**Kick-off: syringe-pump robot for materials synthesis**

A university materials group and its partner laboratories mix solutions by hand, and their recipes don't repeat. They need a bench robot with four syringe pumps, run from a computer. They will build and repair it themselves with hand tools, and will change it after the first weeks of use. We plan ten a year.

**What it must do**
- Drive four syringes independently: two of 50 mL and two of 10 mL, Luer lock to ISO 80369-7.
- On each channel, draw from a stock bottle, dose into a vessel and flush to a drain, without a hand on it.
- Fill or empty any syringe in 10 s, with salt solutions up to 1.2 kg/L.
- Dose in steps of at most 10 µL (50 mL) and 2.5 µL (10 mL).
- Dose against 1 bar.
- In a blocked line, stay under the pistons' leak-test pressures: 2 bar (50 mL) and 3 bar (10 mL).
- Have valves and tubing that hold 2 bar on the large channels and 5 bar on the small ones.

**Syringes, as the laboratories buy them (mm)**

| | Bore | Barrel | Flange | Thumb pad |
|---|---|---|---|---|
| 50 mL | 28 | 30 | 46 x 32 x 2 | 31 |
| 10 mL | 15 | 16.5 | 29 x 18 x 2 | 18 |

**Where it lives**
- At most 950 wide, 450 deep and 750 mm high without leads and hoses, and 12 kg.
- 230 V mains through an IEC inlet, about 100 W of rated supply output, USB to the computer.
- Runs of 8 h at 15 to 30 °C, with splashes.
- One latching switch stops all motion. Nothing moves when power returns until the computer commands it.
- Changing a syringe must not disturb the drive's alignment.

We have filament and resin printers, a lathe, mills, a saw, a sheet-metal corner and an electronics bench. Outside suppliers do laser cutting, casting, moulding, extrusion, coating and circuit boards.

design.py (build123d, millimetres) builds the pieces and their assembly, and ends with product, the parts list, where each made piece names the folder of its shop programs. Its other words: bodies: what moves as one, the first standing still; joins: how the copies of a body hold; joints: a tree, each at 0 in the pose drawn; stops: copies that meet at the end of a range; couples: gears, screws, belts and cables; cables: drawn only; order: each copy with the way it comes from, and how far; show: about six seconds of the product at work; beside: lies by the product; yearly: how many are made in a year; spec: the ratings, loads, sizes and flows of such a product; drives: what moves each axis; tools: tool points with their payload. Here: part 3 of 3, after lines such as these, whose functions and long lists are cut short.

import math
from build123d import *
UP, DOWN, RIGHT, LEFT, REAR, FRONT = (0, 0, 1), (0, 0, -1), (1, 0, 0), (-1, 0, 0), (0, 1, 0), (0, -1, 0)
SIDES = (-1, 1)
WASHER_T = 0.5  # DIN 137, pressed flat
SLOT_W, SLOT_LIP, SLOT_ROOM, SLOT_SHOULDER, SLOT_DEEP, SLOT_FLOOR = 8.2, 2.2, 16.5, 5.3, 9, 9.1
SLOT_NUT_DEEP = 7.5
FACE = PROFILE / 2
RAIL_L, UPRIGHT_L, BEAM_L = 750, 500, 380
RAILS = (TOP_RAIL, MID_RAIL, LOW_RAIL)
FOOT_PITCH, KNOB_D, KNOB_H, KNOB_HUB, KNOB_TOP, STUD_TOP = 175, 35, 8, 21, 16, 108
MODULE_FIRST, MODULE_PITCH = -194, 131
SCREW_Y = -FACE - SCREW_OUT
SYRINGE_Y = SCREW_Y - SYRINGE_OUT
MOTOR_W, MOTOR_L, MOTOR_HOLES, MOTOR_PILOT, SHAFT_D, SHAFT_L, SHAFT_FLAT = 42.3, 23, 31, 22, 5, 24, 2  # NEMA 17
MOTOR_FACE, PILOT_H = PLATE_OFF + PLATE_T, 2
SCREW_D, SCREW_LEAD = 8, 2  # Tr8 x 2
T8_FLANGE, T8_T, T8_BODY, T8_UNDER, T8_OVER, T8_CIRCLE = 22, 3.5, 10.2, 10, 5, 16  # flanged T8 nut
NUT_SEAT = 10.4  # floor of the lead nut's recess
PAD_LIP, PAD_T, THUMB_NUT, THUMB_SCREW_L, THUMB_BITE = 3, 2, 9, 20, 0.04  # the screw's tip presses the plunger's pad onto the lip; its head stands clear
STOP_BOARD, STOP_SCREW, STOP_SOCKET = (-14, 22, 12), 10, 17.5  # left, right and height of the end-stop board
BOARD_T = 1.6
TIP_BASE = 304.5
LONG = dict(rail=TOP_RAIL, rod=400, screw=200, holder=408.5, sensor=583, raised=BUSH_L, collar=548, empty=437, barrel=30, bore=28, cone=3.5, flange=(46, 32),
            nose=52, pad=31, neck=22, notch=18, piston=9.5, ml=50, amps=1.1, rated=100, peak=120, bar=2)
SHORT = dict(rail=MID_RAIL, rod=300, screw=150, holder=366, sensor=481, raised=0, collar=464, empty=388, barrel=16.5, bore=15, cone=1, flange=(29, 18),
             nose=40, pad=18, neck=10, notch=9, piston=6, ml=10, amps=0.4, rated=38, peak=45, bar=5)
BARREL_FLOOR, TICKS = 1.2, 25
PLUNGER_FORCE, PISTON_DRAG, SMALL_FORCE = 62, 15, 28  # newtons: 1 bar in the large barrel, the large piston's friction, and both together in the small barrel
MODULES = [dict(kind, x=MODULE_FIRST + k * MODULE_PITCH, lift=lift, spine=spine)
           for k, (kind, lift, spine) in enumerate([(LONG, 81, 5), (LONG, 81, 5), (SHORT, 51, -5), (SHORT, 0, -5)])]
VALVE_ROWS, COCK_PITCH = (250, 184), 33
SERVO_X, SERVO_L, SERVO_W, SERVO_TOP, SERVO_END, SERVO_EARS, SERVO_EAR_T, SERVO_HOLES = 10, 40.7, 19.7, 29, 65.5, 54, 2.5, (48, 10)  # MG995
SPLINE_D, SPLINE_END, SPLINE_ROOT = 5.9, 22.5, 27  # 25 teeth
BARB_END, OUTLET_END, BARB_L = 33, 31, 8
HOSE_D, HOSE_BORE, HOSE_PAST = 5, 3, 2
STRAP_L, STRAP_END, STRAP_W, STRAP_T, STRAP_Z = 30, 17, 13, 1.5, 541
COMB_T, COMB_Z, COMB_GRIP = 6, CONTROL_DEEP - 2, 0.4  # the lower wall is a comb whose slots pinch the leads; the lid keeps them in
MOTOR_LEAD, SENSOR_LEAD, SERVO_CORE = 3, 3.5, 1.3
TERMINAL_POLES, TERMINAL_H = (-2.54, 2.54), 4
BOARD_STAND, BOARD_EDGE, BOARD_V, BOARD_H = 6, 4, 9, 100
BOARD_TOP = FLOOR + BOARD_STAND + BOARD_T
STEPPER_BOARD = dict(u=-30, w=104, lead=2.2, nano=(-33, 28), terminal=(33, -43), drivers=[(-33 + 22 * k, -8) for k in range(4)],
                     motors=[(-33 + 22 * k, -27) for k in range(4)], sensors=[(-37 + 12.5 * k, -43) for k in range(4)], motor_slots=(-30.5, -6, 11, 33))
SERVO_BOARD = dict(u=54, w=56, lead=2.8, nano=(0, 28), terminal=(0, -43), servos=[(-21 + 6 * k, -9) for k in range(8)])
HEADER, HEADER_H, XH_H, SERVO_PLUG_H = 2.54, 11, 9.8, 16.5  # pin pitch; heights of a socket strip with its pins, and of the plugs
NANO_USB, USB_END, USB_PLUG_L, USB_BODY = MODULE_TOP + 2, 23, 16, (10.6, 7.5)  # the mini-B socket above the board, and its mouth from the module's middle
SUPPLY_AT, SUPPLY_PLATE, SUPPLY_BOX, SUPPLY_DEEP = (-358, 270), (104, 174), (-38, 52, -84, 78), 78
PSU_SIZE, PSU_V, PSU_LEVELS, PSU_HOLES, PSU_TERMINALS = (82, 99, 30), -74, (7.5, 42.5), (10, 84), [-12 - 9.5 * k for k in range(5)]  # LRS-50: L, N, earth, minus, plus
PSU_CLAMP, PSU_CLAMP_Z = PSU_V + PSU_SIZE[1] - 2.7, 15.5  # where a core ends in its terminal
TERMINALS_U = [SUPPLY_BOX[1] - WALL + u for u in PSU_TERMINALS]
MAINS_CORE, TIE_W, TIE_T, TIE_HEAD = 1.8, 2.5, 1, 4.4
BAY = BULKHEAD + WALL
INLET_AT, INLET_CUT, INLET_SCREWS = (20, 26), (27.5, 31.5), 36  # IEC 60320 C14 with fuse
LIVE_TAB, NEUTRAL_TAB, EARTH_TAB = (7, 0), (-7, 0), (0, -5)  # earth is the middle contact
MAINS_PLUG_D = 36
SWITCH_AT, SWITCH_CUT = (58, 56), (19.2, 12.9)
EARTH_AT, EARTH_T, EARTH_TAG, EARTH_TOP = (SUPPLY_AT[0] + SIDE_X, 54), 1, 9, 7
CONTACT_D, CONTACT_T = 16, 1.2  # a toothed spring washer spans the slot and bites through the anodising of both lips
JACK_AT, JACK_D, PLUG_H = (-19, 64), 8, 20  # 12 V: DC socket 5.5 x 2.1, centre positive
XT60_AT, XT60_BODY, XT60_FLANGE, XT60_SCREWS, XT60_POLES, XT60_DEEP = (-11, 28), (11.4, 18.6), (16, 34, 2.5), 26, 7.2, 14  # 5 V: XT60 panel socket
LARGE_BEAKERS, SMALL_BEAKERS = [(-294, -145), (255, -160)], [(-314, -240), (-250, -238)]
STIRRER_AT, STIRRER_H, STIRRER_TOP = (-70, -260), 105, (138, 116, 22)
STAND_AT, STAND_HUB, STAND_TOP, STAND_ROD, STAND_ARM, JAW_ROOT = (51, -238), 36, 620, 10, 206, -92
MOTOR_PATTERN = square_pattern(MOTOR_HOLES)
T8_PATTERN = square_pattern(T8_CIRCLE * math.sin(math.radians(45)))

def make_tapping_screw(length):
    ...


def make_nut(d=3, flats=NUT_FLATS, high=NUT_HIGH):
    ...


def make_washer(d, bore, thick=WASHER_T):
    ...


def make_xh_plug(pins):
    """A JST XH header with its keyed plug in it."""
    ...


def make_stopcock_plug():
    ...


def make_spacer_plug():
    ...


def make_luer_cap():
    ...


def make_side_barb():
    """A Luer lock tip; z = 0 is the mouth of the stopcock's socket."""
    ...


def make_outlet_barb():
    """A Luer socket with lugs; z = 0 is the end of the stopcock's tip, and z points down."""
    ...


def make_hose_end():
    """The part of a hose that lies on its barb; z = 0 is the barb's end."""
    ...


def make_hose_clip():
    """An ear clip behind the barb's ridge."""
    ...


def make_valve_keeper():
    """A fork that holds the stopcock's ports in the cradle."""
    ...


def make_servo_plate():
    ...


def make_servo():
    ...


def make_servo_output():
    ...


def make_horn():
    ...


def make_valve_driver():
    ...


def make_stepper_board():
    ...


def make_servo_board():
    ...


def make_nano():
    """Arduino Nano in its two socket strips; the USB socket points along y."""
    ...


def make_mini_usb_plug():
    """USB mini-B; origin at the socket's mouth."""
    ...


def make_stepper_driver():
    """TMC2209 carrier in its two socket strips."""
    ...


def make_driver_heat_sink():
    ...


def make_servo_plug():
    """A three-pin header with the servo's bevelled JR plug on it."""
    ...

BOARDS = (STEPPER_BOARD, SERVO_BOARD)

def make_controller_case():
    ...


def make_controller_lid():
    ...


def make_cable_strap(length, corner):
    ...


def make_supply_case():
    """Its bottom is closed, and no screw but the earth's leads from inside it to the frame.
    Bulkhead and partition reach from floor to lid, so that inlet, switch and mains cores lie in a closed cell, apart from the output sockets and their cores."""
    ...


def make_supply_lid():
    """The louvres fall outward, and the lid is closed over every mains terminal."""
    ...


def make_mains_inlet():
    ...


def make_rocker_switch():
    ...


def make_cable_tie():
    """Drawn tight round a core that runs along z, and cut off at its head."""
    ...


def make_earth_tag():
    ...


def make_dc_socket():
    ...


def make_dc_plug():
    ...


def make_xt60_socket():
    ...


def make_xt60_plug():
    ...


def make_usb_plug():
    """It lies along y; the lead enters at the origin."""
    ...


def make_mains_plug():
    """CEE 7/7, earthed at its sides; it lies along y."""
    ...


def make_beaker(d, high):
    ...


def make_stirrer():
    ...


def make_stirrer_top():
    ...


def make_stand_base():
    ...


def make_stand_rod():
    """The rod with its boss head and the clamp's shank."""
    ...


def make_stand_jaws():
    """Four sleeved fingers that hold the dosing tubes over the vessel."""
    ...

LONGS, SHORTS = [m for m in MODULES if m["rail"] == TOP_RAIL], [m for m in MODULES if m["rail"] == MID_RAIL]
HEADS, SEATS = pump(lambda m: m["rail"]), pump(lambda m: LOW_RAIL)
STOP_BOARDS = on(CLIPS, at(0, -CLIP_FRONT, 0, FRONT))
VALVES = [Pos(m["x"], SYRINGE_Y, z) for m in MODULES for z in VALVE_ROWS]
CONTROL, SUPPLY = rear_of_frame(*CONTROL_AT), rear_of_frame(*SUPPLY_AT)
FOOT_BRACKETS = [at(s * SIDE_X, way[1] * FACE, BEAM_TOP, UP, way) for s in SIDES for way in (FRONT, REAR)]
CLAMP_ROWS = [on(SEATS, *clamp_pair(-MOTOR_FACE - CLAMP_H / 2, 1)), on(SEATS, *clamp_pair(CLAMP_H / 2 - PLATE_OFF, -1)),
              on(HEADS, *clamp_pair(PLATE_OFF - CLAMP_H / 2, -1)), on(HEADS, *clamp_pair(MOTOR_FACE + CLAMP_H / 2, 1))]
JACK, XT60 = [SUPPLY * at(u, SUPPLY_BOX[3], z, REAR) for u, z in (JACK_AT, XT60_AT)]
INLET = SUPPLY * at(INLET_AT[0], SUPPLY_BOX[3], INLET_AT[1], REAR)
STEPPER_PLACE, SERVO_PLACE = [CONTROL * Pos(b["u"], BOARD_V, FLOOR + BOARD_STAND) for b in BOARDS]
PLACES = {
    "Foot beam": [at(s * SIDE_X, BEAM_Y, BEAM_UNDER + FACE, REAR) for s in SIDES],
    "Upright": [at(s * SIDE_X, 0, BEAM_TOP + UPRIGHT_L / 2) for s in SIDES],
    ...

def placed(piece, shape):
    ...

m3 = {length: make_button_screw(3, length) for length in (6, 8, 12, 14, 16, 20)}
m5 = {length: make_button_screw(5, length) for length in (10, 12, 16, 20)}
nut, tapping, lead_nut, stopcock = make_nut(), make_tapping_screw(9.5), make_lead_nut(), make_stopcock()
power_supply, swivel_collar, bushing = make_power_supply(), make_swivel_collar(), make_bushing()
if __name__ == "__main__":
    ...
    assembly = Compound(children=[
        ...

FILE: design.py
        *placed("Valve holder screw", make_tapping_screw(13)),  # Valve holder screw
        *placed("Stopcock body", stopcock),  # Stopcock body
        *placed("Stopcock plug", make_stopcock_plug()),  # Stopcock plug
        *placed("Stopcock collar", swivel_collar),  # Stopcock collar
        *placed("Spacer cock body", stopcock),  # Spacer cock body
        *placed("Spacer cock plug", make_spacer_plug()),  # Spacer cock plug
        *placed("Spacer cock collar", swivel_collar),  # Spacer cock collar
        *placed("Luer cap", make_luer_cap()),  # Luer cap
        *placed("Side barb", make_side_barb()),  # Side barb
        *placed("Outlet barb", make_outlet_barb()),  # Outlet barb
        *placed("Hose end", make_hose_end()),  # Hose end
        *placed("Hose clip", make_hose_clip()),  # Hose clip
        *placed("Valve keeper", make_valve_keeper()),  # Valve keeper
        *placed("Keeper screw", tapping),  # Keeper screw
        *placed("Servo plate", make_servo_plate()),  # Servo plate
        *placed("Plate screw", m3[16]),  # Plate screw
        *placed("Plate nut", nut),  # Plate nut
        *placed("Servo", make_servo()),  # Servo
        *placed("Servo output", make_servo_output()),  # Servo output
        *placed("Servo screw", tapping),  # Servo screw
        *placed("Servo horn", make_horn()),  # Servo horn
        *placed("Horn screw", m3[8]),  # Horn screw
        *placed("Valve driver", make_valve_driver()),  # Valve driver
        *placed("Driver screw", tapping),  # Driver screw
        *placed("Controller case", make_controller_case()),  # Controller case
        *placed("Controller lid", make_controller_lid()),  # Controller lid
        *placed("Cable strap", make_cable_strap(STRAP_L, 5)),  # Cable strap
        *placed("Cable strap end", make_cable_strap(STRAP_END, 0.5)),  # Cable strap end
        *placed("Stepper board", make_stepper_board()),  # Stepper board
        *placed("Servo board", make_servo_board()),  # Servo board
        *placed("Arduino Nano", make_nano()),  # Arduino Nano
        *placed("Mini USB plug", make_mini_usb_plug()),  # Mini USB plug
        *placed("Stepper driver", make_stepper_driver()),  # Stepper driver
        *placed("Driver heat sink", make_driver_heat_sink()),  # Driver heat sink
        *placed("Motor plug", make_xh_plug(4)),  # Motor plug
        *placed("Sensor plug", make_xh_plug(3)),  # Sensor plug
        *placed("Servo plug", make_servo_plug()),  # Servo plug
        *placed("Board screw", tapping),  # Board screw
        *placed("Supply case", make_supply_case()),  # Supply case
        *placed("Supply lid", make_supply_lid()),  # Supply lid
        *placed("Case screw", m5[12]),  # Case screw
        *placed("Lid screw", tapping),  # Lid screw
        *placed("Earth washer", make_washer(CONTACT_D, 5.1, CONTACT_T)),  # Earth washer
        *placed("Earth tag", make_earth_tag()),  # Earth tag
        *placed("Earth screw", m5[10]),  # Earth screw
        *placed("Stepper supply", power_supply),  # Stepper supply
        *placed("Servo supply", power_supply),  # Servo supply
        *placed("Supply screw", m3[6]),  # Supply screw
        *placed("Cable tie", make_cable_tie()),  # Cable tie
        *placed("Mains inlet", make_mains_inlet()),  # Mains inlet
        *placed("Inlet screw", tapping),  # Inlet screw
        *placed("Mains switch", make_rocker_switch()),  # Mains switch
        *placed("DC socket", make_dc_socket()),  # DC socket
        *placed("Socket nut", make_nut(JACK_D, 13, 4)),  # Socket nut
        *placed("DC plug", make_dc_plug()),  # DC plug
        *placed("XT60 socket", make_xt60_socket()),  # XT60 socket
        *placed("Socket screw", tapping),  # Socket screw
        *placed("XT60 plug", make_xt60_plug()),  # XT60 plug
        *placed("USB plug", make_usb_plug()),  # USB plug
        *placed("Mains plug", make_mains_plug()),  # Mains plug
        *placed("Large beaker", make_beaker(80, 105)),  # Large beaker
        *placed("Small beaker", make_beaker(55, 78)),  # Small beaker
        *placed("Stirrer", make_stirrer()),  # Stirrer
        *placed("Stirrer top", make_stirrer_top()),  # Stirrer top
        *placed("Stand base", make_stand_base()),  # Stand base
        *placed("Stand rod", make_stand_rod()),  # Stand rod
        *placed("Stand jaws", make_stand_jaws()),  # Stand jaws
    ])


# ---------------------------------------------------------------- product
def copies(piece, pick=slice(None)):
    return [f"{piece}-{k + 1}" for k in range(len(PLACES[piece]))][pick]


def share(piece, k, of=len(MODULES)):
    """The copies of a piece that belong to the k-th of so many like units."""
    each = len(PLACES[piece]) // of
    return copies(piece, slice(k * each, (k + 1) * each))


def sized(piece, k):
    """The copy in module k of a piece that comes in two sizes."""
    words = ("Long", "Short") if "Long " + piece in PLACES else ("Large", "Small")
    return f"{words[k >= len(LONGS)]} {piece}-{k + 1 - len(LONGS) * (k >= len(LONGS))}"


def guide_rods(k):
    return (copies("Long rod") + copies("Short rod"))[2 * k:2 * k + 2]


def bushings(k):
    """Two in a small carriage, four in a large one."""
    return share("Linear bushing", k) + share("Upper bushing", k, len(LONGS))


def place_of(copy):
    piece, number = copy.rsplit("-", 1)
    return PLACES[piece][int(number) - 1]


def numbers(vector):
    return [round(v, 3) + 0 for v in vector]


def put(names, way, travel):
    return {"put": names, "from": list(way), "travel": travel}


def fit(names, travel=25, sign=1):
    """Steps that bring screws or nuts along their own axes, one step for each direction."""
    ways = {}
    for name in names:
        ways.setdefault(tuple(numbers(Plane(place_of(name)).z_dir * sign)), []).append(name)
    return [put(some, way, travel) for way, some in ways.items()]


def slot_nuts(profile, length):
    """The step that slides a profile's slot nuts in from its end."""
    into = place_of(profile).inverse()
    spots = {name: (into * place_of(name) * Pos(0, 0, -SLOT_LIP)).position for name in copies("Slot nut")}
    return put([name for name, p in spots.items() if max(abs(p.X), abs(p.Y)) < FACE and abs(p.Z) < length / 2], numbers(Plane(place_of(profile)).z_dir), length)


def made(folder, material, finish):
    return {"folder": folder, "material": material, "finish": finish}


def bought(name, material, finish, grams, **more):
    return {"bought": name, "material": material, "finish": finish, "grams": grams, **more}


def thread(d, pitch, start, end, male=False):
    return {"male": male, "d": d, "pitch": pitch, "from": list(start), "to": list(end)}


BLACK, YELLOW, RED, GREEN, ALUMINIUM, MILKY = "#1d1e21 plastic", "#f0cb0c plastic", "#c22a1c plastic", "#1c6b38 plastic", "#c4c6c8 anodised aluminium", "#dcdde2 plastic"
STEPPER = "NEMA 17 stepper motor 17HE08-1004S, 0.17 N m, 1 A, 3.6 ohm"
SERVO = "MG995 hobby servo 5 V 1.2 A, 0.9 N m, 180 degrees, with potentiometer"
THRUST = "F5-12M thrust ball bearing 5 x 12 x 4"
FOOT = "levelling foot M5 x 100 with lobed knob"
STOPCOCK, SPACER = [f"three-way Luer lock stopcock 14 bar with swivel collar{more}" for more in ("", " and short handle")]
STIRRER, STAND = "hotplate stirrer", "laboratory tripod stand with boss head and clamp"
STANDARD = {  # all stainless A2, against splashes
    "ISO7380 M5x20": ["Spine screw"],
    "ISO7380 M5x16": ["Bracket screw"],
    "ISO7380 M5x12": ["Pump screw", "Case screw"],
    "ISO7380 M5x10": ["Earth screw"],
    "ISO7380 M3x20": ["Thumb screw"],
    "ISO7380 M3x16": ["Bushing screw", "Holder screw", "Plate screw"],
    "ISO7380 M3x14": ["Lead nut screw"],
    "ISO7380 M3x12": ["Clamp screw", "Motor screw", "Clip screw"],
    "ISO7380 M3x8": ["Horn screw"],
    "ISO7380 M3x6": ["Supply screw"],
    "ISO4026 M3x3": ["Coupler set screw"],
    "ISO4026 M3x5": ["Flange set screw"],
    "ISO4026 M3x6": ["Collar set screw"],
    "ISO4032 M3": ["Clamp nut", "Bushing nut", "Thumb nut", "Holder nut", "Clip nut", "Plate nut"],
    "DIN137 M5": ["Spine washer"],
    "DIN137 M8": ["Stop washer"],
    "ISO4035 M8x1": ["Socket nut"],
    "TAPPING 2.9x9.5": ["Flag screw", "End stop screw", "Keeper screw", "Servo screw", "Driver screw", "Board screw", "Lid screw", "Inlet screw", "Socket screw"],
    "TAPPING 2.9x13": ["Valve holder screw"],
}
pieces = {
    "Foot beam": made("foot_beam", "aluminium 6063-T6", ALUMINIUM),
    "Upright": made("upright", "aluminium 6063-T6", ALUMINIUM),
    "Rail": made("rail", "aluminium 6063-T6", ALUMINIUM),
    "Seat": made("seat", "PETG", BLACK),
    "Motor plate": made("motor_plate", "ABS", BLACK),  # it carries the warm motor
    "Long rod": made("long_rod", "hardened shaft steel", "#9a9790 chrome"),
    "Short rod": made("short_rod", "hardened shaft steel", "#9a9790 chrome"),
    "Rod clamp": made("rod_clamp", "PETG", BLACK),
    "Coupler": made("coupler", "aluminium 6061-T6", "#1446a8 anodised aluminium"),
    "Stop collar": made("stop_collar", "brass C360", "brass"),
    "Large carriage": made("large_carriage", "PLA", YELLOW),
    "Small carriage": made("small_carriage", "PLA", YELLOW),
    "Flag": made("flag", "stainless steel 304", "stainless steel"),
    "Large barrel holder": made("large_holder", "PETG", BLACK),
    "Small barrel holder": made("small_holder", "PETG", BLACK),
    "End stop clip": made("end_stop_clip", "PETG", BLACK),
    "End stop board": made("end_stop_board", "FR4", "#c8202a plastic"),
    "Spine": made("spine", "PLA", YELLOW),
    "Valve holder": made("valve_holder", "PLA", YELLOW),
    "Valve keeper": made("valve_keeper", "PLA", YELLOW),
    "Servo plate": made("servo_plate", "PLA", YELLOW),
    "Valve driver": made("valve_driver", "PLA", YELLOW),
    "Controller case": made("controller_case", "PETG", YELLOW),
    "Controller lid": made("controller_lid", "PETG", YELLOW),
    "Stepper board": made("stepper_board", "FR4", GREEN),
    "Servo board": made("servo_board", "FR4", GREEN),
    "Supply case": made("supply_case", "ABS V0", RED),
    "Supply lid": made("supply_lid", "ABS V0", RED),
    **{piece: {"bought": name, "material": "stainless steel 304", "finish": "stainless steel"} for name, some in STANDARD.items() for piece in some},
    "Corner bracket": bought("braced corner bracket 52 x 52 x 20 for slot 8", "aluminium 6063-T6", ALUMINIUM, 42),
    "Slot nut": bought("roll-in T-slot nut M5 with spring ball, for slot 8", "mild steel S235", "zinc steel", 7, threads=[thread(5, 0.8, (0, 0, -0.7), (0, 0, -SLOT_NUT_DEEP))]),
    "End cap": bought("end cap for 30 x 30 profile", "PA6", BLACK, 3),
    "Foot knob": bought(FOOT, "PA6", BLACK, 9),
    "Foot stud": bought(FOOT, "stainless steel 304", "stainless steel", 15, threads=[thread(5, 0.8, (0, 0, STUD_TOP), (0, 0, KNOB_TOP), True)]),
    "Foot lock nut": bought("DIN 6923 flange nut M5", "mild steel S235", "zinc steel", 2, threads=[thread(5, 0.8, (0, 0, 0), (0, 0, 5))]),
    "Stepper motor": bought(STEPPER, "aluminium A380", "#1b1c1f paint", 125, threads=[thread(3, 0.5, (x, y, 0), (x, y, 5)) for x, y in MOTOR_PATTERN]),
    "Stepper shaft": bought(STEPPER, "stainless steel 303", "steel", 7),
    "Heat sink": bought("heat sink 40 x 40 x 11 with thermal adhesive", "aluminium 6063-T6", "#202124 paint", 22),
    **{f"{size} lead {part}": bought(f"Tr8x2 lead screw {kind['screw']} mm with flanged brass nut", *rest, **more)
       for size, kind in (("Long", LONG), ("Short", SHORT))
       for part, rest, more in (("screw", ("stainless steel 304", "#9c9070 steel", round(0.31 * kind["screw"])), {}),
                                ("nut", ("brass C360", "brass", 13), {"threads": [thread(3, 0.5, (x, y, 0), (x, y, T8_T)) for x, y in T8_PATTERN]}))},
    "Thrust bearing": bought(THRUST, "bearing steel 100Cr6", "steel", 1.3),
    "Thrust bearing race": bought(THRUST, "bearing steel 100Cr6", "steel", 0.8),
    **{piece: bought("LM8UU linear ball bushing", "bearing steel 100Cr6", "steel", 13) for piece in ("Linear bushing", "Upper bushing")},
    "Circlip": bought("DIN 471 circlip 15 x 1", "spring steel", "blackened steel", 0.7, flexible=True),
    "Flange insert": {"bought": "INSERT M3x4", "material": "brass C360", "finish": "brass"},
    "Optical home switch": bought("ITR9608 slotted optical switch 5 V", "PC", BLACK, 1),
    **{piece: bought(f"JST XH header and plug, {poles} poles", "PA6", "white plastic", 1) for piece, poles in (("End stop plug", 3), ("Sensor plug", 3), ("Motor plug", 4))},
    "Servo plug": bought("pin header and JR servo plug, 3 poles", "PA6", BLACK, 0.6),
    "Arduino Nano": bought("Arduino Nano module 5 V, with socket strips", "FR4", "#14508c paint", 9),
    "Mini USB plug": bought("USB mini-B plug of the lead to the computer", "PVC", BLACK, 3),
    "Stepper driver": bought("TMC2209 stepper driver module 28 V 2 A, with load sensing and socket strips", "FR4", "#b82028 paint", 3),
    "Driver heat sink": bought("heat sink 9 x 9 x 5 with thermal adhesive", "aluminium 6063-T6", "aluminium", 0.7),
    "Earth washer": bought("toothed conical contact washer 5.1 x 16 x 1.2, NF E 25-511", "spring steel", "zinc steel", 2),
    "Earth tag": bought("ring terminal M5, angled", "brass C360", "zinc steel", 1),
    **{f"{size} {part}": bought(f"Luer lock syringe {kind['ml']} mL", material, finish, round(part_of_mass * grams, 1))
       for size, kind, grams in (("Large", LONG, 32), ("Small", SHORT, 8))
       for part, material, finish, part_of_mass in (("barrel", "PP", "clear", 0.45), ("piston", "rubber", "#38393d rubber", 0.15), ("plunger", "PP", MILKY, 0.4))},
    "Stopcock body": bought(STOPCOCK, "PC", "clear", 1.7),
    "Stopcock collar": bought(STOPCOCK, "PC", "clear", 0.3),
    "Stopcock plug": bought(STOPCOCK, "HDPE", "#1a3fa8 plastic", 1),
    "Spacer cock body": bought(SPACER, "PC", "clear", 1.7),
    "Spacer cock collar": bought(SPACER, "PC", "clear", 0.3),
    "Spacer cock plug": bought(SPACER, "HDPE", "#1a3fa8 plastic", 1),
    "Luer cap": bought("male Luer cap", "PP", MILKY, 0.2),
    "Side barb": bought("male Luer lock to 3 mm hose barb", "PP", MILKY, 0.7),
    "Outlet barb": bought("female Luer lock to 3 mm hose barb", "PP", MILKY, 0.4),
    "Hose end": bought("polyurethane hose 5 x 3, 10 bar", "TPU", "clear", 0.2),
    "Hose clip": bought("one-ear hose clip for 5 mm hose", "stainless steel 304", "stainless steel", 0.3),
    "Servo": bought(SERVO, "ABS", "#202228 plastic", 53),
    "Servo output": bought(SERVO, "brass C360", "brass", 2, threads=[thread(3, 0.5, (0, -SPLINE_END, 0), (0, -SPLINE_END - 7, 0))]),
    "Servo horn": bought("four-arm horn for a 25-tooth spline", "aluminium 6061-T6", "#b81818 paint", 4),
    "Cable strap": bought("self-adhesive hook-and-loop strap", "PA6", "#2c2d30 plastic", 1),
    "Cable strap end": bought("self-adhesive hook tape, 13 wide", "PA6", "#2c2d30 plastic", 0.5),
    **{piece: bought(name, "aluminium 5052-H32", "aluminium", 230, threads=[thread(3, 0.5, (0, v, PSU_SIZE[2] / 2), (-5, v, PSU_SIZE[2] / 2)) for v in PSU_HOLES])
       for piece, name in (("Stepper supply", "enclosed power supply LRS-50-12, 230 V to 12 V 4.2 A"), ("Servo supply", "enclosed power supply LRS-50-5, 230 V to 5 V 10 A"))},
    "Cable tie": bought("cable tie 2.5 x 100", "PA6", "white plastic", 0.1),  # on each live and neutral core, so that none slides through the bulkhead
    "Mains inlet": bought("IEC C14 mains inlet 250 V with 2 A slow fuse, and the cord's plug", "PA6 V0", BLACK, 35),
    "Mains switch": bought("snap-in rocker switch 250 V 6 A", "PA6 V0", BLACK, 4),
    "DC socket": {"bought": "JACK 5.5x2.1", "material": "brass C360", "finish": BLACK},
    "DC plug": bought("DC plug 5.5 x 2.1, 12 V 5 A, centre positive", "PVC", BLACK, 5),
    "XT60 socket": bought("keyed XT60 panel socket, 30 A", "PA6 V0", BLACK, 7),
    "XT60 plug": bought("keyed XT60 plug with sheath, 30 A", "PA6 V0", RED, 5),
    "USB plug": bought("USB A plug of the lead to the computer", "PVC", BLACK, 8),
    "Mains plug": bought("earthed mains plug of the cord", "PVC", BLACK, 30),
    "Large beaker": bought("beaker 400 mL", "glass", "clear", 110, prop=True),
    "Small beaker": bought("beaker 150 mL", "glass", "clear", 55, prop=True),
    "Stirrer": bought(STIRRER, "aluminium A380", "#55575c paint", 1500, prop=True),
    "Stirrer top": bought(STIRRER, "glass", "white paint", 400, prop=True),
    "Stand base": bought(STAND, "cast iron", "#17181a paint", 1100, prop=True),
    "Stand rod": bought(STAND, "stainless steel 304", "stainless steel", 600, prop=True),
    "Stand jaws": bought(STAND, "PVC", "#1c7ae0 plastic", 20, prop=True),
}

# Plunger drives. A microstepped motor gives 0.12 N m for each ampere of its driver's peak current, and a sixth less at the 381 rpm of full speed.
# The 5.2 degree helix locks itself; the screw's efficiency lies between 30 % (dry) and 46 % (freshly greased), so no fixed current gives a known force.
# Each pump is therefore set freshly greased, against a gauge on its shut line, and the current is stored in the controller; wear can only lower the force.
# Large syringes, 0.7 to 1.1 A: 120 N slowly and 100 N at full speed, against 77 N at 1 bar. The motor takes 4.4 W at most, and reaches 62 C on its heat sink.
# Small syringes, 0.3 to 0.4 A: 45 N and 38 N, against 28 N at 1 bar.
# The weakest wetted part is the piston's seal, which is leak-tested to 2 bar (50 mL) and 3 bar (10 mL); the stopcocks bear 14 bar and the clipped hoses 10.
# The drivers report their motors' load, and the controller stops a pump that passes 100 N (1.4 bar) or 38 N (1.6 bar), the pistons' drag of 15 and 10 N taken off.
# The reading needs 2 mm/s, so slower doses are made in short runs. Behind it, the motor stalls at 1.7 or 2 bar.
# Dosing pushes the screw up, through the coupler and the thrust bearing (1200 N static) into the motor plate, so the rotor doesn't ride up on its preload washer.
# Filling draws the shaft down onto the solid seat of the motor's front bearing. After each fill the plunger pushes 1 mm back into the stock, which takes up the nut's backlash.
bodies, joints, couples, stops, drives, tools, joins = {"frame": []}, [], [], [], [], [], []
STOCK_VALVES, OUTLET_VALVES, PLUNGERS = [[f"{name} {k + 1}" for k in range(len(MODULES))] for name in ("stock valve", "outlet valve", "plunger")]
for k, m in enumerate(MODULES):
    n, plunger = k + 1, PLUNGERS[k]
    carriage, screw = f"carriage {n}", f"screw {n}"
    down, up = -m["lift"], m["collar"] - (m["empty"] + m["lift"] + NUT_SEAT + T8_OVER + WASHER_T)
    bodies[carriage] = [sized(piece, k) for piece in ("carriage", "lead nut", "plunger", "piston")] + bushings(k) + [
        copy for piece in ("Circlip", "Bushing screw", "Bushing nut", "Lead nut screw", "Stop washer", "Thumb nut", "Thumb screw", "Flag", "Flag screw") for copy in share(piece, k)]
    bodies[screw] = [sized("lead screw", k)] + [copy for piece in ("Stepper shaft", "Thrust bearing race", "Coupler", "Coupler set screw", "Stop collar", "Collar set screw") for copy in share(piece, k)]
    joints += [{"name": plunger, "type": "slide", "on": "frame", "moves": carriage, "at": [m["x"], SCREW_Y, m["empty"] + m["lift"]], "axis": UP, "range": [down, up]},
               {"name": screw, "type": "hinge", "on": "frame", "moves": screw, "at": [m["x"], SCREW_Y, m["rail"] + MOTOR_FACE], "axis": UP}]
    couples.append({"follows": screw, "drive": plunger, "ratio": -360 / SCREW_LEAD, "between": [sized("lead screw", k), sized("lead nut", k)], "unit": True})
    stops += [{"joint": plunger, "at": down, "between": [sized("piston", k), sized("barrel", k)]}, {"joint": plunger, "at": up, "between": [f"Stop washer-{n}", f"Stop collar-{n}"]}]
    drives.append({"joint": plunger, "by": [f"Stepper motor-{n}", f"Stepper shaft-{n}"], "rated": m["rated"], "peak": m["peak"], "speed": 12.7})
    tools.append({"on": sized("piston", k), "at": [m["x"], SYRINGE_Y, TIP_BASE + BARREL_FLOOR + m["lift"]], "payload_kg": 1.2 * m["ml"] / 1000})  # a full syringe of salt solution
    joins += [[f"Heat sink-{n}", f"Stepper motor-{n}", "glue"], [f"Optical home switch-{n}", f"End stop board-{n}", "solder"], [f"End stop plug-{n}", f"End stop board-{n}", "solder"]]
    rods = guide_rods(k)
    joins += [[f"Rod clamp-{2 * (len(MODULES) * row + k) + side + 1}", rods[side], "clamp"] for row in range(len(CLAMP_ROWS)) for side in (0, 1)]
    joins += [[sized("barrel holder", k), rod, "clamp"] for rod in rods] + [[f"End stop clip-{n}", rods[1], "clamp"]]
    joins += [[sized("carriage", k), bushing, "clamp"] for bushing in bushings(k)] + [[f"Stop washer-{n}", sized("lead nut", k), "rests"]]
    joins += [[insert, sized("barrel holder", k), "press"] for insert in share("Flange insert", k)]
    chain = [sized("barrel", k), *[f"{piece}-{2 * k + row}" for row in (1, 2) for piece in ("Spacer cock body", "Stopcock body")], f"Outlet barb-{n}"]
    joins += [[a, b, "press"] for a, b in zip(chain, chain[1:])]
    for row, valve in enumerate((STOCK_VALVES[k], OUTLET_VALVES[k])):
        v = 2 * k + row
        bodies[valve] = [copy for piece in ("Servo output", "Servo horn", "Horn screw", "Valve driver", "Driver screw", "Stopcock plug") for copy in share(piece, v, len(VALVES))]
        # 0 joins top and bottom, 90 the side port and the top, -90 the side port and the bottom; 45 shuts all three
        joints.append({"name": valve, "type": "hinge", "on": "frame", "moves": valve, "at": [m["x"], SYRINGE_Y, VALVE_ROWS[row]], "axis": FRONT, "range": [-90, 90]})
        drives.append({"joint": valve, "by": [f"Servo-{v + 1}", f"Servo output-{v + 1}"], "rated": 0.54, "peak": 0.9, "speed": 300})
        joins += [[f"Side barb-{v + 1}", f"Stopcock body-{v + 1}", "press"], *[[f"{piece}-{v + 1}", f"Spacer cock body-{v + 1}", "press"] for piece in ("Luer cap", "Spacer cock plug")]]
joins += [join for hose, barb_copy, clip in zip(copies("Hose end"), copies("Side barb") + copies("Outlet barb"), copies("Hose clip")) for join in ([hose, barb_copy, "press"], [clip, hose, "clamp"])]
joins += [[f"End cap-{3 * s + k + 1}", f"{'Foot beam' if k else 'Upright'}-{s + 1}", "press"] for s in (0, 1) for k in range(3)]
joins += [[f"{kind} plug-1", f"{kind} socket-1", "press"] for kind in ("DC", "XT60")]
ON_BOARDS = {"Stepper board-1": ["Arduino Nano-1", *copies("Stepper driver"), *copies("Motor plug"), *copies("Sensor plug")], "Servo board-1": ["Arduino Nano-2", *copies("Servo plug")]}
joins += [[part, board, "solder"] for board, parts in ON_BOARDS.items() for part in parts]
joins += [[a, b, kind] for first, second, kind in (("Driver heat sink", "Stepper driver", "glue"), ("Mini USB plug", "Arduino Nano", "press")) for a, b in zip(copies(first), copies(second))]
STRAPS = ["Cable strap-1", "Cable strap end-1"]
joins += [["Mains switch-1", "Supply case-1", "snap"], *[[strap, "Controller case-1", "glue"] for strap in STRAPS], ["Small beaker-3", "Stirrer top-1", "rests"]]


def group(name, *steps):
    return {"group": name, "steps": list(steps)}


def side_frame(s):
    return [group(f"upright {s + 1}", {"put": share("Upright", s, 2)}, slot_nuts(f"Upright-{s + 1}", UPRIGHT_L), *fit(share("End cap", s, 2)[:1])),
            group(f"side {s + 1}", {"put": share("Foot beam", s, 2)}, slot_nuts(f"Foot beam-{s + 1}", BEAM_L), *fit(share("End cap", s, 2)[1:]),
                  put(share("Foot lock nut", s, 2), DOWN, 15), put(share("Foot stud", s, 2) + share("Foot knob", s, 2), DOWN, 20), put([f"@upright {s + 1}"], UP, 20),
                  put(copies("Corner bracket", slice(2 * s, 2 * s + 2)), UP, 60), *fit(copies("Bracket screw", slice(4 * s, 4 * s + 4))))]


def rail_bracket(s, r):
    k = len(FOOT_BRACKETS) + s * len(RAILS) + r
    return [put([f"Corner bracket-{k + 1}"], FRONT, 40), *fit(copies("Bracket screw", slice(2 * k, 2 * k + 2)), 18)]


def clamp_row(k, row, way, travel):
    one = lambda piece: share(piece, row * len(MODULES) + k, len(CLAMP_ROWS) * len(MODULES))
    return [put(one("Rod clamp"), way, travel), *fit(one("Clamp nut"), 4), *fit(one("Clamp screw"))]


def carriage_group(k):
    return group(f"carriage {k + 1}", {"put": [sized("carriage", k)]}, put(bushings(k), UP, 50), put(share("Circlip", k)[::2], UP, 10), put(share("Circlip", k)[1::2], DOWN, 10),
                 put(share("Bushing nut", k), REAR, 15), *fit(share("Bushing screw", k)), put(share("Thumb nut", k), FRONT, 25), put(share("Flag", k), UP, 10), *fit(share("Flag screw", k)),
                 put([sized("lead nut", k), sized("lead screw", k)], UP, 220), *fit(share("Lead nut screw", k)), put(share("Stop washer", k), UP, 110),
                 put(share("Stop collar", k), UP, 80), *fit(share("Collar set screw", k)), put(share("Coupler", k), UP, 20), *fit(share("Coupler set screw", k)[:2]))


def pump_groups(k):
    """A pump is built and set on the bench, where a straight driver reaches every screw, and goes onto the rails whole."""
    n, over_rods = k + 1, 360
    return [
        group(f"holder {n}", {"put": [sized("barrel holder", k)]}, *fit(share("Flange insert", k), 8), put(share("Holder nut", k), REAR, 15)),
        carriage_group(k),
        group(f"end stop {n}", {"put": share("End stop board", k)}, put(share("Optical home switch", k), REAR, 10), put(share("End stop plug", k), FRONT, 10)),
        group(f"clip {n}", {"put": share("End stop clip", k)}, *fit(share("Clip nut", k), 4), put([f"@end stop {n}"], FRONT, 20), *fit(share("End stop screw", k))),
        group(f"motor {n}", {"put": share("Motor plate", k)}, put(share("Stepper motor", k) + share("Stepper shaft", k), UP, 35), *fit(share("Motor screw", k)), put(share("Heat sink", k), UP, 10),
              put(share("Thrust bearing", k) + share("Thrust bearing race", k), DOWN, 25)),
        # Its grease keeps the thrust bearing on the shaft until the coupler is pressed up against it and tightened, which leaves no end play
        group(f"pump {n}", {"put": share("Seat", k)}, put(guide_rods(k), UP, 70), *clamp_row(k, 0, DOWN, 60), *clamp_row(k, 1, UP, over_rods),
              put([f"@holder {n}"], UP, over_rods), *fit(share("Holder screw", k)), *fit(share("Flange set screw", k), 8), put([f"@carriage {n}"], UP, over_rods),
              put([f"@clip {n}"], UP, 200), *fit(share("Clip screw", k)), *clamp_row(k, 2, UP, 150), put([f"@motor {n}"], UP, 50), *clamp_row(k, 3, UP, 30),
              *fit(share("Coupler set screw", k)[2:], 8))]


def cock(kind, number):
    return [f"{kind} {part}-{number}" for part in ("body", "plug", "collar")]


def twist(names, way):
    """The step that makes a fixed Luer lock with half a turn."""
    return {**put(names, way, 30), "turn": {"at": numbers(place_of(names[0]).position), "axis": list(way), "angle": 180}}


def syringe_group(k):
    """The first spacer cock is screwed into the syringe's own lock in the hand, before the flange is keyed in its holder."""
    top = 2 * k + 1
    return group(f"syringe {k + 1}", {"put": [sized(part, k) for part in ("barrel", "piston", "plunger")]}, twist(cock("Spacer cock", top), DOWN), *fit([f"Luer cap-{top}"], 15))


def hose_on(number):
    return [*fit([f"Hose end-{number}"], 12), *fit([f"Hose clip-{number}"], 12)]


def valve_block(k):
    steps, (upper, lower) = [], (2 * k + 1, 2 * k + 2)
    for v in (upper, lower):
        one = lambda piece: share(piece, v - 1, len(VALVES))
        steps += [group(f"driver {v}", {"put": one("Valve driver")}, put(one("Servo horn"), FRONT, 10), *fit(one("Driver screw"))),
                  group(f"servo {v}", {"put": one("Servo plate")}, put(one("Servo") + one("Servo output"), FRONT, 30), *fit(one("Servo screw")),
                        put([f"@driver {v}"], REAR, 20), *fit(one("Horn screw"))),
                  group(f"side line {v}", {"put": one("Side barb")}, *hose_on(v))]  # the clip is crimped on the bench, where the pincers reach its ear
    return steps + [
        group(f"stopcocks {k + 1}", {"put": cock("Stopcock", upper)}, put(cock("Spacer cock", lower), DOWN, 15), put(cock("Stopcock", lower), DOWN, 15),
              *fit([f"Outlet barb-{k + 1}", f"Luer cap-{lower}"], 15), *hose_on(len(VALVES) + k + 1)),
        # The lower holder's screws are tightened last, once the locked chain of stopcocks has set its height
        group(f"valve block {k + 1}", {"put": share("Spine", k)}, put(share("Valve holder", k), FRONT, 20), *fit(share("Valve holder screw", k)[:2], 85), *fit(share("Plate nut", k), 6),
              put([f"@stopcocks {k + 1}"], FRONT, 60), {"put": share("Valve keeper", k), "path": [[18, 0, 0], [0, -40, 0]]}, *fit(share("Keeper screw", k)), *fit(share("Valve holder screw", k)[2:], 85),
              *[{**twist([f"Side barb-{v}"], LEFT), "put": [f"@side line {v}"]} for v in (upper, lower)],
              put([f"@servo {upper}", f"@servo {lower}"], FRONT, 30), *fit(share("Plate screw", k)))]


def each(name):
    return [f"@{name} {k + 1}" for k in range(len(MODULES))]


EVERY = range(len(MODULES))
order = [
    *side_frame(0), *side_frame(1),
    *[group(f"rail {r + 1}", {"put": [f"Rail-{r + 1}"]}, slot_nuts(f"Rail-{r + 1}", RAIL_L)) for r in range(len(RAILS))],
    {"put": ["@side 1"]},
    *[step for r in range(len(RAILS)) for step in (put([f"@rail {r + 1}"], FRONT, 50), *rail_bracket(0, r))],
    put(["@side 2"], RIGHT, 50), *[step for r in range(len(RAILS)) for step in rail_bracket(1, r)],
    *[step for k in EVERY for step in pump_groups(k)], put(each("pump"), FRONT, 30), *fit(copies("Pump screw")),
    # To change a syringe: empty it, spin off the swivel collar under its spacer cock, slacken the spine's two screws and let the valve block down 10 mm,
    # slacken the thumb screw and the flange's set screws, and draw it out to the front with its spacer cock. Holder and carriage stay as they are set.
    *[syringe_group(k) for k in EVERY], put(each("syringe"), FRONT, 50), *fit(copies("Thumb screw")),
    *[step for k in EVERY for step in valve_block(k)],
    # Each block rises onto the spacer cock's tip, and the swivel collar is spun tight before the spine's screws
    {"put": each("valve block"), "path": [[0, 0, -100], [0, -150, 0]]}, *fit(copies("Spine washer")), *fit(copies("Spine screw")),
    put(["Controller case-1", "Supply case-1"], REAR, 30), *fit(copies("Case screw")), put(STRAPS, UP, 40), *fit(["Earth washer-1"], 80), *fit(["Earth tag-1"], 80), *fit(["Earth screw-1"]),
    *[group(f"board {k + 1}", {"put": [board]}, *fit(parts)) for k, (board, parts) in enumerate(ON_BOARDS.items())],
    put(["@board 1", "@board 2"], REAR, 50), *fit(copies("Board screw") + copies("Driver heat sink")), put(copies("Mini USB plug"), UP, 25),
    *fit(["Mains inlet-1", "DC socket-1", "XT60 socket-1"], 30), *fit(copies("Socket nut"), 15), *fit(copies("Inlet screw") + copies("Socket screw")),
    # Each supply is wired before the next piece covers its terminals
    put(["Servo supply-1"], REAR, 80), *fit(share("Supply screw", 0, 2)), {"put": share("Cable tie", 0, 2), "in_place": "tied"},
    put(["Stepper supply-1"], REAR, 50), *fit(share("Supply screw", 1, 2)), {"put": share("Cable tie", 1, 2), "in_place": "tied"}, *fit(["Mains switch-1"]),
    put(["Controller lid-1", "Supply lid-1"], REAR, 20), *fit(copies("Lid screw")), *fit(["DC plug-1", "XT60 plug-1"], 20),
    put(["Stirrer-1", "Stirrer top-1"], FRONT, 50), put(copies("Large beaker") + copies("Small beaker") + copies("USB plug") + copies("Mains plug"), UP, 20),
    put(["Stand base-1", "Stand rod-1", "Stand jaws-1"], UP, 120),
]


def spot(place, x, y, z):
    return tuple((place * Pos(x, y, z)).position)


def rounded(corners):
    """Points and directions along straight runs between the corners, each corner rounded as widely as its runs allow."""
    points = [Vector(c) for c in corners]
    runs = [b - a for a, b in zip(points, points[1:])]
    room = [run.length / (1 if k in (0, len(runs) - 1) else 2) for k, run in enumerate(runs)]
    through = [(points[0], runs[0])]
    for k, corner in enumerate(points[1:-1]):
        reach = min(room[k], room[k + 1])
        through += [(corner - runs[k].normalized() * reach, runs[k]), (corner + runs[k + 1].normalized() * reach, runs[k + 1])]
    through.append((points[-1], runs[-1]))
    return [(p, way.normalized()) for k, (p, way) in enumerate(through) if k == len(through) - 1 or (through[k + 1][0] - p).length > 0.5]


def laid(d, finish, through):
    return {"d": d, "finish": finish, "through": [["frame", numbers(p), numbers(way.normalized())] for p, way in through]}


def cable(d, finish, *corners):
    return laid(d, finish, rounded(corners))


def from_terminal(d, finish, u, shelf, *corners):
    """A core that leaves a supply's terminal, passes straight through the bulkhead and runs on by the corners, which are given in the supply case."""
    z = shelf + PSU_CLAMP_Z
    clamp, free, *rest = [spot(SUPPLY, *p) for p in ((u, PSU_CLAMP, z), (u, BAY + TIE_W, z), *corners)]
    return laid(d, finish, [(Vector(clamp), Vector(UP)), *rounded([free, *rest])])


def twisted(d, finishes, *corners):
    """Three cores laid round one another."""
    path = Edge.make_spline(*map(list, zip(*rounded(corners))))
    steps, r = round(3 * path.length / LAY), 0.6 * d
    frames = path.locations([k / steps for k in range(steps + 1)], frame_method=FrameMethod.CORRECTED)
    cores = [[Plane(frame * Rot(0, 0, 120 * (k + core))) for k, frame in enumerate(frames)] for core in range(3)]
    return [laid(d, finish, [(p.origin + p.x_dir * r, p.z_dir + p.y_dir * (math.tau * r / LAY)) for p in core]) for finish, core in zip(finishes, cores)]


def into_plug(board, where, high, slot=None):
    """The last corners of a lead that comes up through its slot of the comb, runs under the lid and turns down into its plug."""
    (u, v), z = where, COMB_Z - BOARD_TOP + BOARD_T
    comb = [(u, -BOARD_H - 10)] if slot in (None, u) else [(slot, -BOARD_H - 10), (slot, -BOARD_H / 2)]
    return [*[spot(board, *corner, z) for corner in (*comb, where)], spot(board, u, v, BOARD_T + high)]


# Rails. 230 V: cord, fused inlet (2 A), rocker switch in the live core, then both supplies; the switch stops all drives.
#   Live and neutral leave the inlet's outer tabs; its middle tab earths both supplies' cases and the frame.
#   The mains cores lie in a closed cell of the supply case, and leave it only by close holes 4 mm over their terminals.
# 12 V 4.2 A: Stepper supply, DC socket and plug, 0.75 mm2 leads, Stepper board (4 A fuse; under 2.7 A with all four pumps at full load).
#   Its four TMC2209 drive the steppers by the black leads, at up to 1.1 A for the large syringes and 0.4 A for the small ones;
#   its Nano sets their current and reads their load on a serial wire, and makes 5 V for their logic and for the four optical home switches, which it reads on A0 to A3 by the white three-core leads.
# 5 V 10 A: Servo supply, XT60 socket and plug, 1.5 mm2 leads, Servo board (10 A fuse). Eight servos (1.2 A each at stall) take power and pulses
#   by the twisted leads, each behind a resettable 1.6 A fuse. Neither power plug fits the other's socket, or its own the wrong way round.
# Each Nano has a USB lead to the computer. There are no brakes, fans or encoders.
# Stop: the rocker latches and cuts both rails. Each Nano senses its rail (A4, A3) and reports the loss, with the steps made so far; under 9.4 V or 4.1 V
#   a supervisor holds it in reset, USB or not. That turns the drivers and the servo pulses off and wipes the run and the positions:
#   at switch-on nothing moves until the computer has set the valves and homed the plungers again.
TUBE, BLACK_LEAD, RED_LEAD, WHITE_LEAD = "clear", "black rubber", "#b0201c rubber", "white plastic"
SERVO_CORES, LAY = ("#4a2a14 plastic", "#b0201c plastic", "#e89018 plastic"), 27  # ground, 5 V and pulse
MOTOR_LOOPS = [[(-194, 62, 645.5), (-190, 62, 420), (-160, 45, 270), (-50, 60, 270)], [(-63, 85, 645.5), (-55, 85, 300), (-21, 50, 290)],
               [(68, 58, 543.5), (62, 58, 370), (-3, 50, 360)], [(199, 45, 543.5), (160, 45, 450), (120, 45, 250), (20, 52, 260)]]

SENSOR_LOOPS = [[(-146.5, -90, 583), (-112, -85, 536), (-115, -35, 531), (-150, 0, 531), (-152, 38, 530), (-172, 38, 400), (-30, 44, 380)], [(-15.5, -88, 583), (-16, -50, 385), (-8, 40, 385)],
                [(115.5, -90, 481), (114, -55, 356), (100, 28, 352), (10, 44, 375)], [(246.5, -90, 481), (274, -75, 442), (272, -20, 410), (230, 28, 370), (170, 35, 328), (40, 44, 335)]]
SERVO_LOOPS = [[(-258, -120, 60), (-195, -90, 4), (-130, 0, 30)], [(-115, -115, 110), (-105, -40, 60)], [(0, -118, 140), (-40, -30, 70)], [(118, -118, 125), (116, -105, 60), (70, -80, 25), (-25, 0, 95)]]
RETURNS = [[(-265, -66, 250), (-310, -110, 180), (-318, -235, 130)], [(-245, -225, 150)], [(-175, -160, 160), (-236, -228, 135)], [(-50, -168, 175), (-200, -178, 140), (-304, -230, 140)]]
STOCKS = [(SMALL_BEAKERS[beaker][0] + shift, SMALL_BEAKERS[beaker][1], 6) for beaker, shift in ((0, -5), (1, 0), (1, 12), (0, 8))]  # each stock feeds a large and a small syringe
DRAINS = [[(-194, -66, 100), (-235, -85, 100), (-255, -115, 150), (-295, -135, 140), (-300, -140, 60)], [(-63, -66, 70), (-190, -130, 90), (-265, -160, 165), (-290, -160, 60)],
          [(68, -66, 70), (150, -110, 60), (232, -160, 150), (245, -165, 70)], [(199, -66, 112), (235, -110, 122), (250, -145, 125), (255, -150, 70)]]
cables = []
for k, m in enumerate(MODULES):
    x, last = m["x"], len(MODULES) - 1 - k
    cables.append(cable(MOTOR_LEAD, BLACK_LEAD, spot(HEADS[k], 0, MOTOR_W / 2 + 6, MOTOR_FACE + MOTOR_L - 5), *MOTOR_LOOPS[k], *into_plug(STEPPER_PLACE, STEPPER_BOARD["motors"][last], XH_H, STEPPER_BOARD["motor_slots"][last])))
    cables.append(cable(SENSOR_LEAD, WHITE_LEAD, spot(STOP_BOARDS[k], STOP_SOCKET, 0, BOARD_T + XH_H), *SENSOR_LOOPS[k], *into_plug(STEPPER_PLACE, STEPPER_BOARD["sensors"][last], XH_H)))
    for row, z in enumerate(VALVE_ROWS):
        lead, header = spot(VALVES[2 * k + row], SERVO_X - SERVO_L / 2 - 4, 5 - SERVO_END, 0), SERVO_BOARD["servos"][-1 - 2 * k - row]
        rise = into_plug(SERVO_PLACE, header, SERVO_PLUG_H)
        cables += twisted(SERVO_CORE, SERVO_CORES, lead, (x - 44 + 7 * row, lead[1], z), *[(a + 10 * row, b + 8 * row, c) for a, b, c in SERVO_LOOPS[k]], (*rise[0][:2], 150), *rise)
    upper, lower = [(x - BARB_END - HOSE_PAST, SYRINGE_Y, z) for z in VALVE_ROWS]
    under_neighbour = [(x - 46, SYRINGE_Y, upper[2]), (x - 72, -74, 224), (x - 125, -112, 208), (x - 160, -145, 198)] if k else []
    mouth = (STIRRER_AT[0] + 7 * k - 10.5, STAND_AT[1] - STAND_ROD)
    cables += [cable(HOSE_D, TUBE, upper, *under_neighbour, *RETURNS[k], STOCKS[k]),
               cable(HOSE_D, TUBE, lower, (x - 56, SYRINGE_Y, lower[2]), (x - 56, -160, 165), (0.75 * mouth[0] + 0.25 * (x - 56), -195, 245), (*mouth, 254), (*mouth, 150)),
               cable(HOSE_D, TUBE, (x, SYRINGE_Y, lower[2] - OUTLET_END - HOSE_PAST), *DRAINS[k])]
OUTLETS = [(JACK, JACK_AT, 3, 13, PSU_LEVELS[1]), (XT60, XT60_AT, XT60_POLES, XT60_DEEP, PSU_LEVELS[0])]  # socket, its place, pitch and depth of its poles, and its supply
for level, (board, layout, (socket, (socket_u, socket_z), pitch, deep, shelf)) in enumerate(zip((STEPPER_PLACE, SERVO_PLACE), BOARDS, OUTLETS)):
    for side, pole, finish, arch, psu in zip(SIDES, TERMINAL_POLES, (RED_LEAD, BLACK_LEAD), (397, 415), TERMINALS_U[:2:-1]):
        top, (u, v) = spot(socket, 0, side * pitch / 2, PLUG_H), layout["terminal"]
        clamp = spot(board, u + pole, v - 4.6, BOARD_T + TERMINAL_H)
        cables.append(cable(layout["lead"], finish, top, (top[0], top[1], arch), (-215, top[1] + 5, arch - 20), (*clamp[:2], arch - 10), (*clamp[:2], 470), clamp))
        cup, cup_z = SUPPLY_BOX[3] - deep, socket_z - side * pitch / 2
        cables.append(from_terminal(layout["lead"], finish, psu, shelf, (psu, BAY + 7, shelf + PSU_CLAMP_Z), (socket_u, cup - 7, cup_z), (socket_u, cup, cup_z)))
    mouth = spot(PLACES["Mini USB plug"][level], 0, USB_PLUG_L, 0)
    cables.append(cable(4, BLACK_LEAD, mouth, (mouth[0], mouth[1], 625 - 5 * level), (-330, mouth[1], 625 - 5 * level), (-425, 40 - 15 * level, 540), (-435 - 8 * level, 30, 330), (-460 + 20 * level, 30, 4),
                        (-460 + 20 * level, 90, 4), spot(PLACES["USB plug"][level], 0, 0, 0)))
LIVE, NEUTRAL, EARTH = "#6b3b1c plastic", "#1f4fb0 plastic", "#7da81e plastic"
tabs, switch = SUPPLY_BOX[3] - 23, SUPPLY_BOX[1] - 17
live, neutral, earth = TERMINALS_U[:3]
tag = (EARTH_AT[0] - EARTH_TAG, EARTH_AT[1])
(live_u, live_z), (neutral_u, neutral_z), (earth_u, earth_z) = [(INLET_AT[0] + u, INLET_AT[1] + z) for u, z in (LIVE_TAB, NEUTRAL_TAB, EARTH_TAB)]
mains = [(LIVE, [(live_u, tabs, live_z), (live_u, 46, live_z), (22, 49, 42), (22, SWITCH_AT[0], 52.5), (switch, SWITCH_AT[0], 52.5)]),
         (EARTH, [(earth_u, tabs, earth_z - 1.8), (earth_u, 36, earth_z - 1.8), (37, 36, 15), (37, tag[1], 15), (*tag, 15), (*tag, CONTACT_T + EARTH_TOP)])]
cables += [cable(MAINS_CORE, finish, *[spot(SUPPLY, *p) for p in corners]) for finish, corners in mains]
for row, (side, shelf) in enumerate(zip(SIDES, PSU_LEVELS)):
    z, v = shelf + PSU_CLAMP_Z, SWITCH_AT[0] + side
    cables.append(from_terminal(MAINS_CORE, LIVE, live, shelf, (live, 39, z), [(29, 41, 52), (19, 43, 65)][row], (24 - 4 * row, v, 59.5), (switch, v, 59.5)))
    cables += [from_terminal(MAINS_CORE, finish, u, shelf, (u, turn, z), (tab_u, back, tab_z + row * MAINS_CORE), (tab_u, tabs, tab_z + row * MAINS_CORE))
               for finish, u, turn, back, tab_u, tab_z in ((NEUTRAL, neutral, 37 + 2 * row, 48, neutral_u, neutral_z), (EARTH, earth, 37, 46, earth_u, earth_z))]
cord = spot(INLET, 0, 1.5, 42)
cables.append(cable(6, BLACK_LEAD, cord, (cord[0], cord[1], 420), (-360, 40, 470), (-360, 42, 535), (-368, -42, 535), (-393, -32, 400), (-398, -35, 230), (-430, -40, 150), (-480, -60, 12), (-490, 30, MAINS_PLUG_D / 2), spot(PLACES["Mains plug"][0], 0, 0, 0)))

product = {
    "name": "Syringe pump robot for materials synthesis",
    "yearly": 10,
    "pieces": pieces,
    "bodies": bodies,
    "joins": joins,
    "joints": joints,
    "couples": couples,
    "stops": stops,
    "drives": drives,
    "tools": tools,
    "cables": cables,
    "order": order,
    "beside": [*copies("Large beaker"), *copies("Small beaker", slice(2)), "Stirrer-1", "Stand base-1", "Stand rod-1", "Stand jaws-1"],
    "show": [
        {"move": {**dict.fromkeys(OUTLET_VALVES[:3], 90), STOCK_VALVES[3]: 90}, "seconds": 0.5},
        {"move": dict(zip(PLUNGERS, (-50, -50, -50, 50))), "seconds": 4},
        {"move": {**dict.fromkeys(OUTLET_VALVES[:3], 0), **dict.fromkeys(STOCK_VALVES[:3], 90), STOCK_VALVES[3]: 0, OUTLET_VALVES[3]: 90}, "seconds": 0.5},
        {"move": dict.fromkeys(PLUNGERS, 0), "seconds": 4},
        {"move": dict.fromkeys(STOCK_VALVES + OUTLET_VALVES, 0), "seconds": 0.5},
    ],
    "spec": {
        "grams": 10600,
        "volts": 230,
        "watts": 100,  # what the two supplies are rated for
        "mates": [["Motor plate-1", "NEMA 17"]],
        # "travel" is a little less than the free travel between the stops; the scales take 81 and 57 mm of it, and the flags trip at 86 and 57 mm
        "work": [{"drive": PLUNGERS[k], "by": "motor", "out": PLUNGERS[k], "travel": travel, "newtons": newtons, "rated": MODULES[k]["rated"]}
                 for k, travel, newtons in ((0, 90, PLUNGER_FORCE + PISTON_DRAG), (2, 57, SMALL_FORCE))],
        "loads": [{"on": "Large carriage-1", "newtons": PLUNGER_FORCE + PISTON_DRAG, "way": UP, "at": [MODULE_FIRST, SYRINGE_Y, LONG["empty"] + MODULES[0]["lift"] + PAD_LIP + PAD_T]}],
        # Each line bears the brief's pressure, which lies above its motor's stall
        "flows": [{"of": "water", "bar": m["bar"], "in": [m["x"] - BARB_END + 1, SYRINGE_Y, z], "out": [m["x"], SYRINGE_Y, TIP_BASE + m["lift"] / 4], "open": {valves[k]: 90}, "shut": {valves[k]: 0}, "bore": 1.5}
                  for k, m in enumerate(MODULES) for z, valves in zip(VALVE_ROWS, (STOCK_VALVES, OUTLET_VALVES))],
    },
}
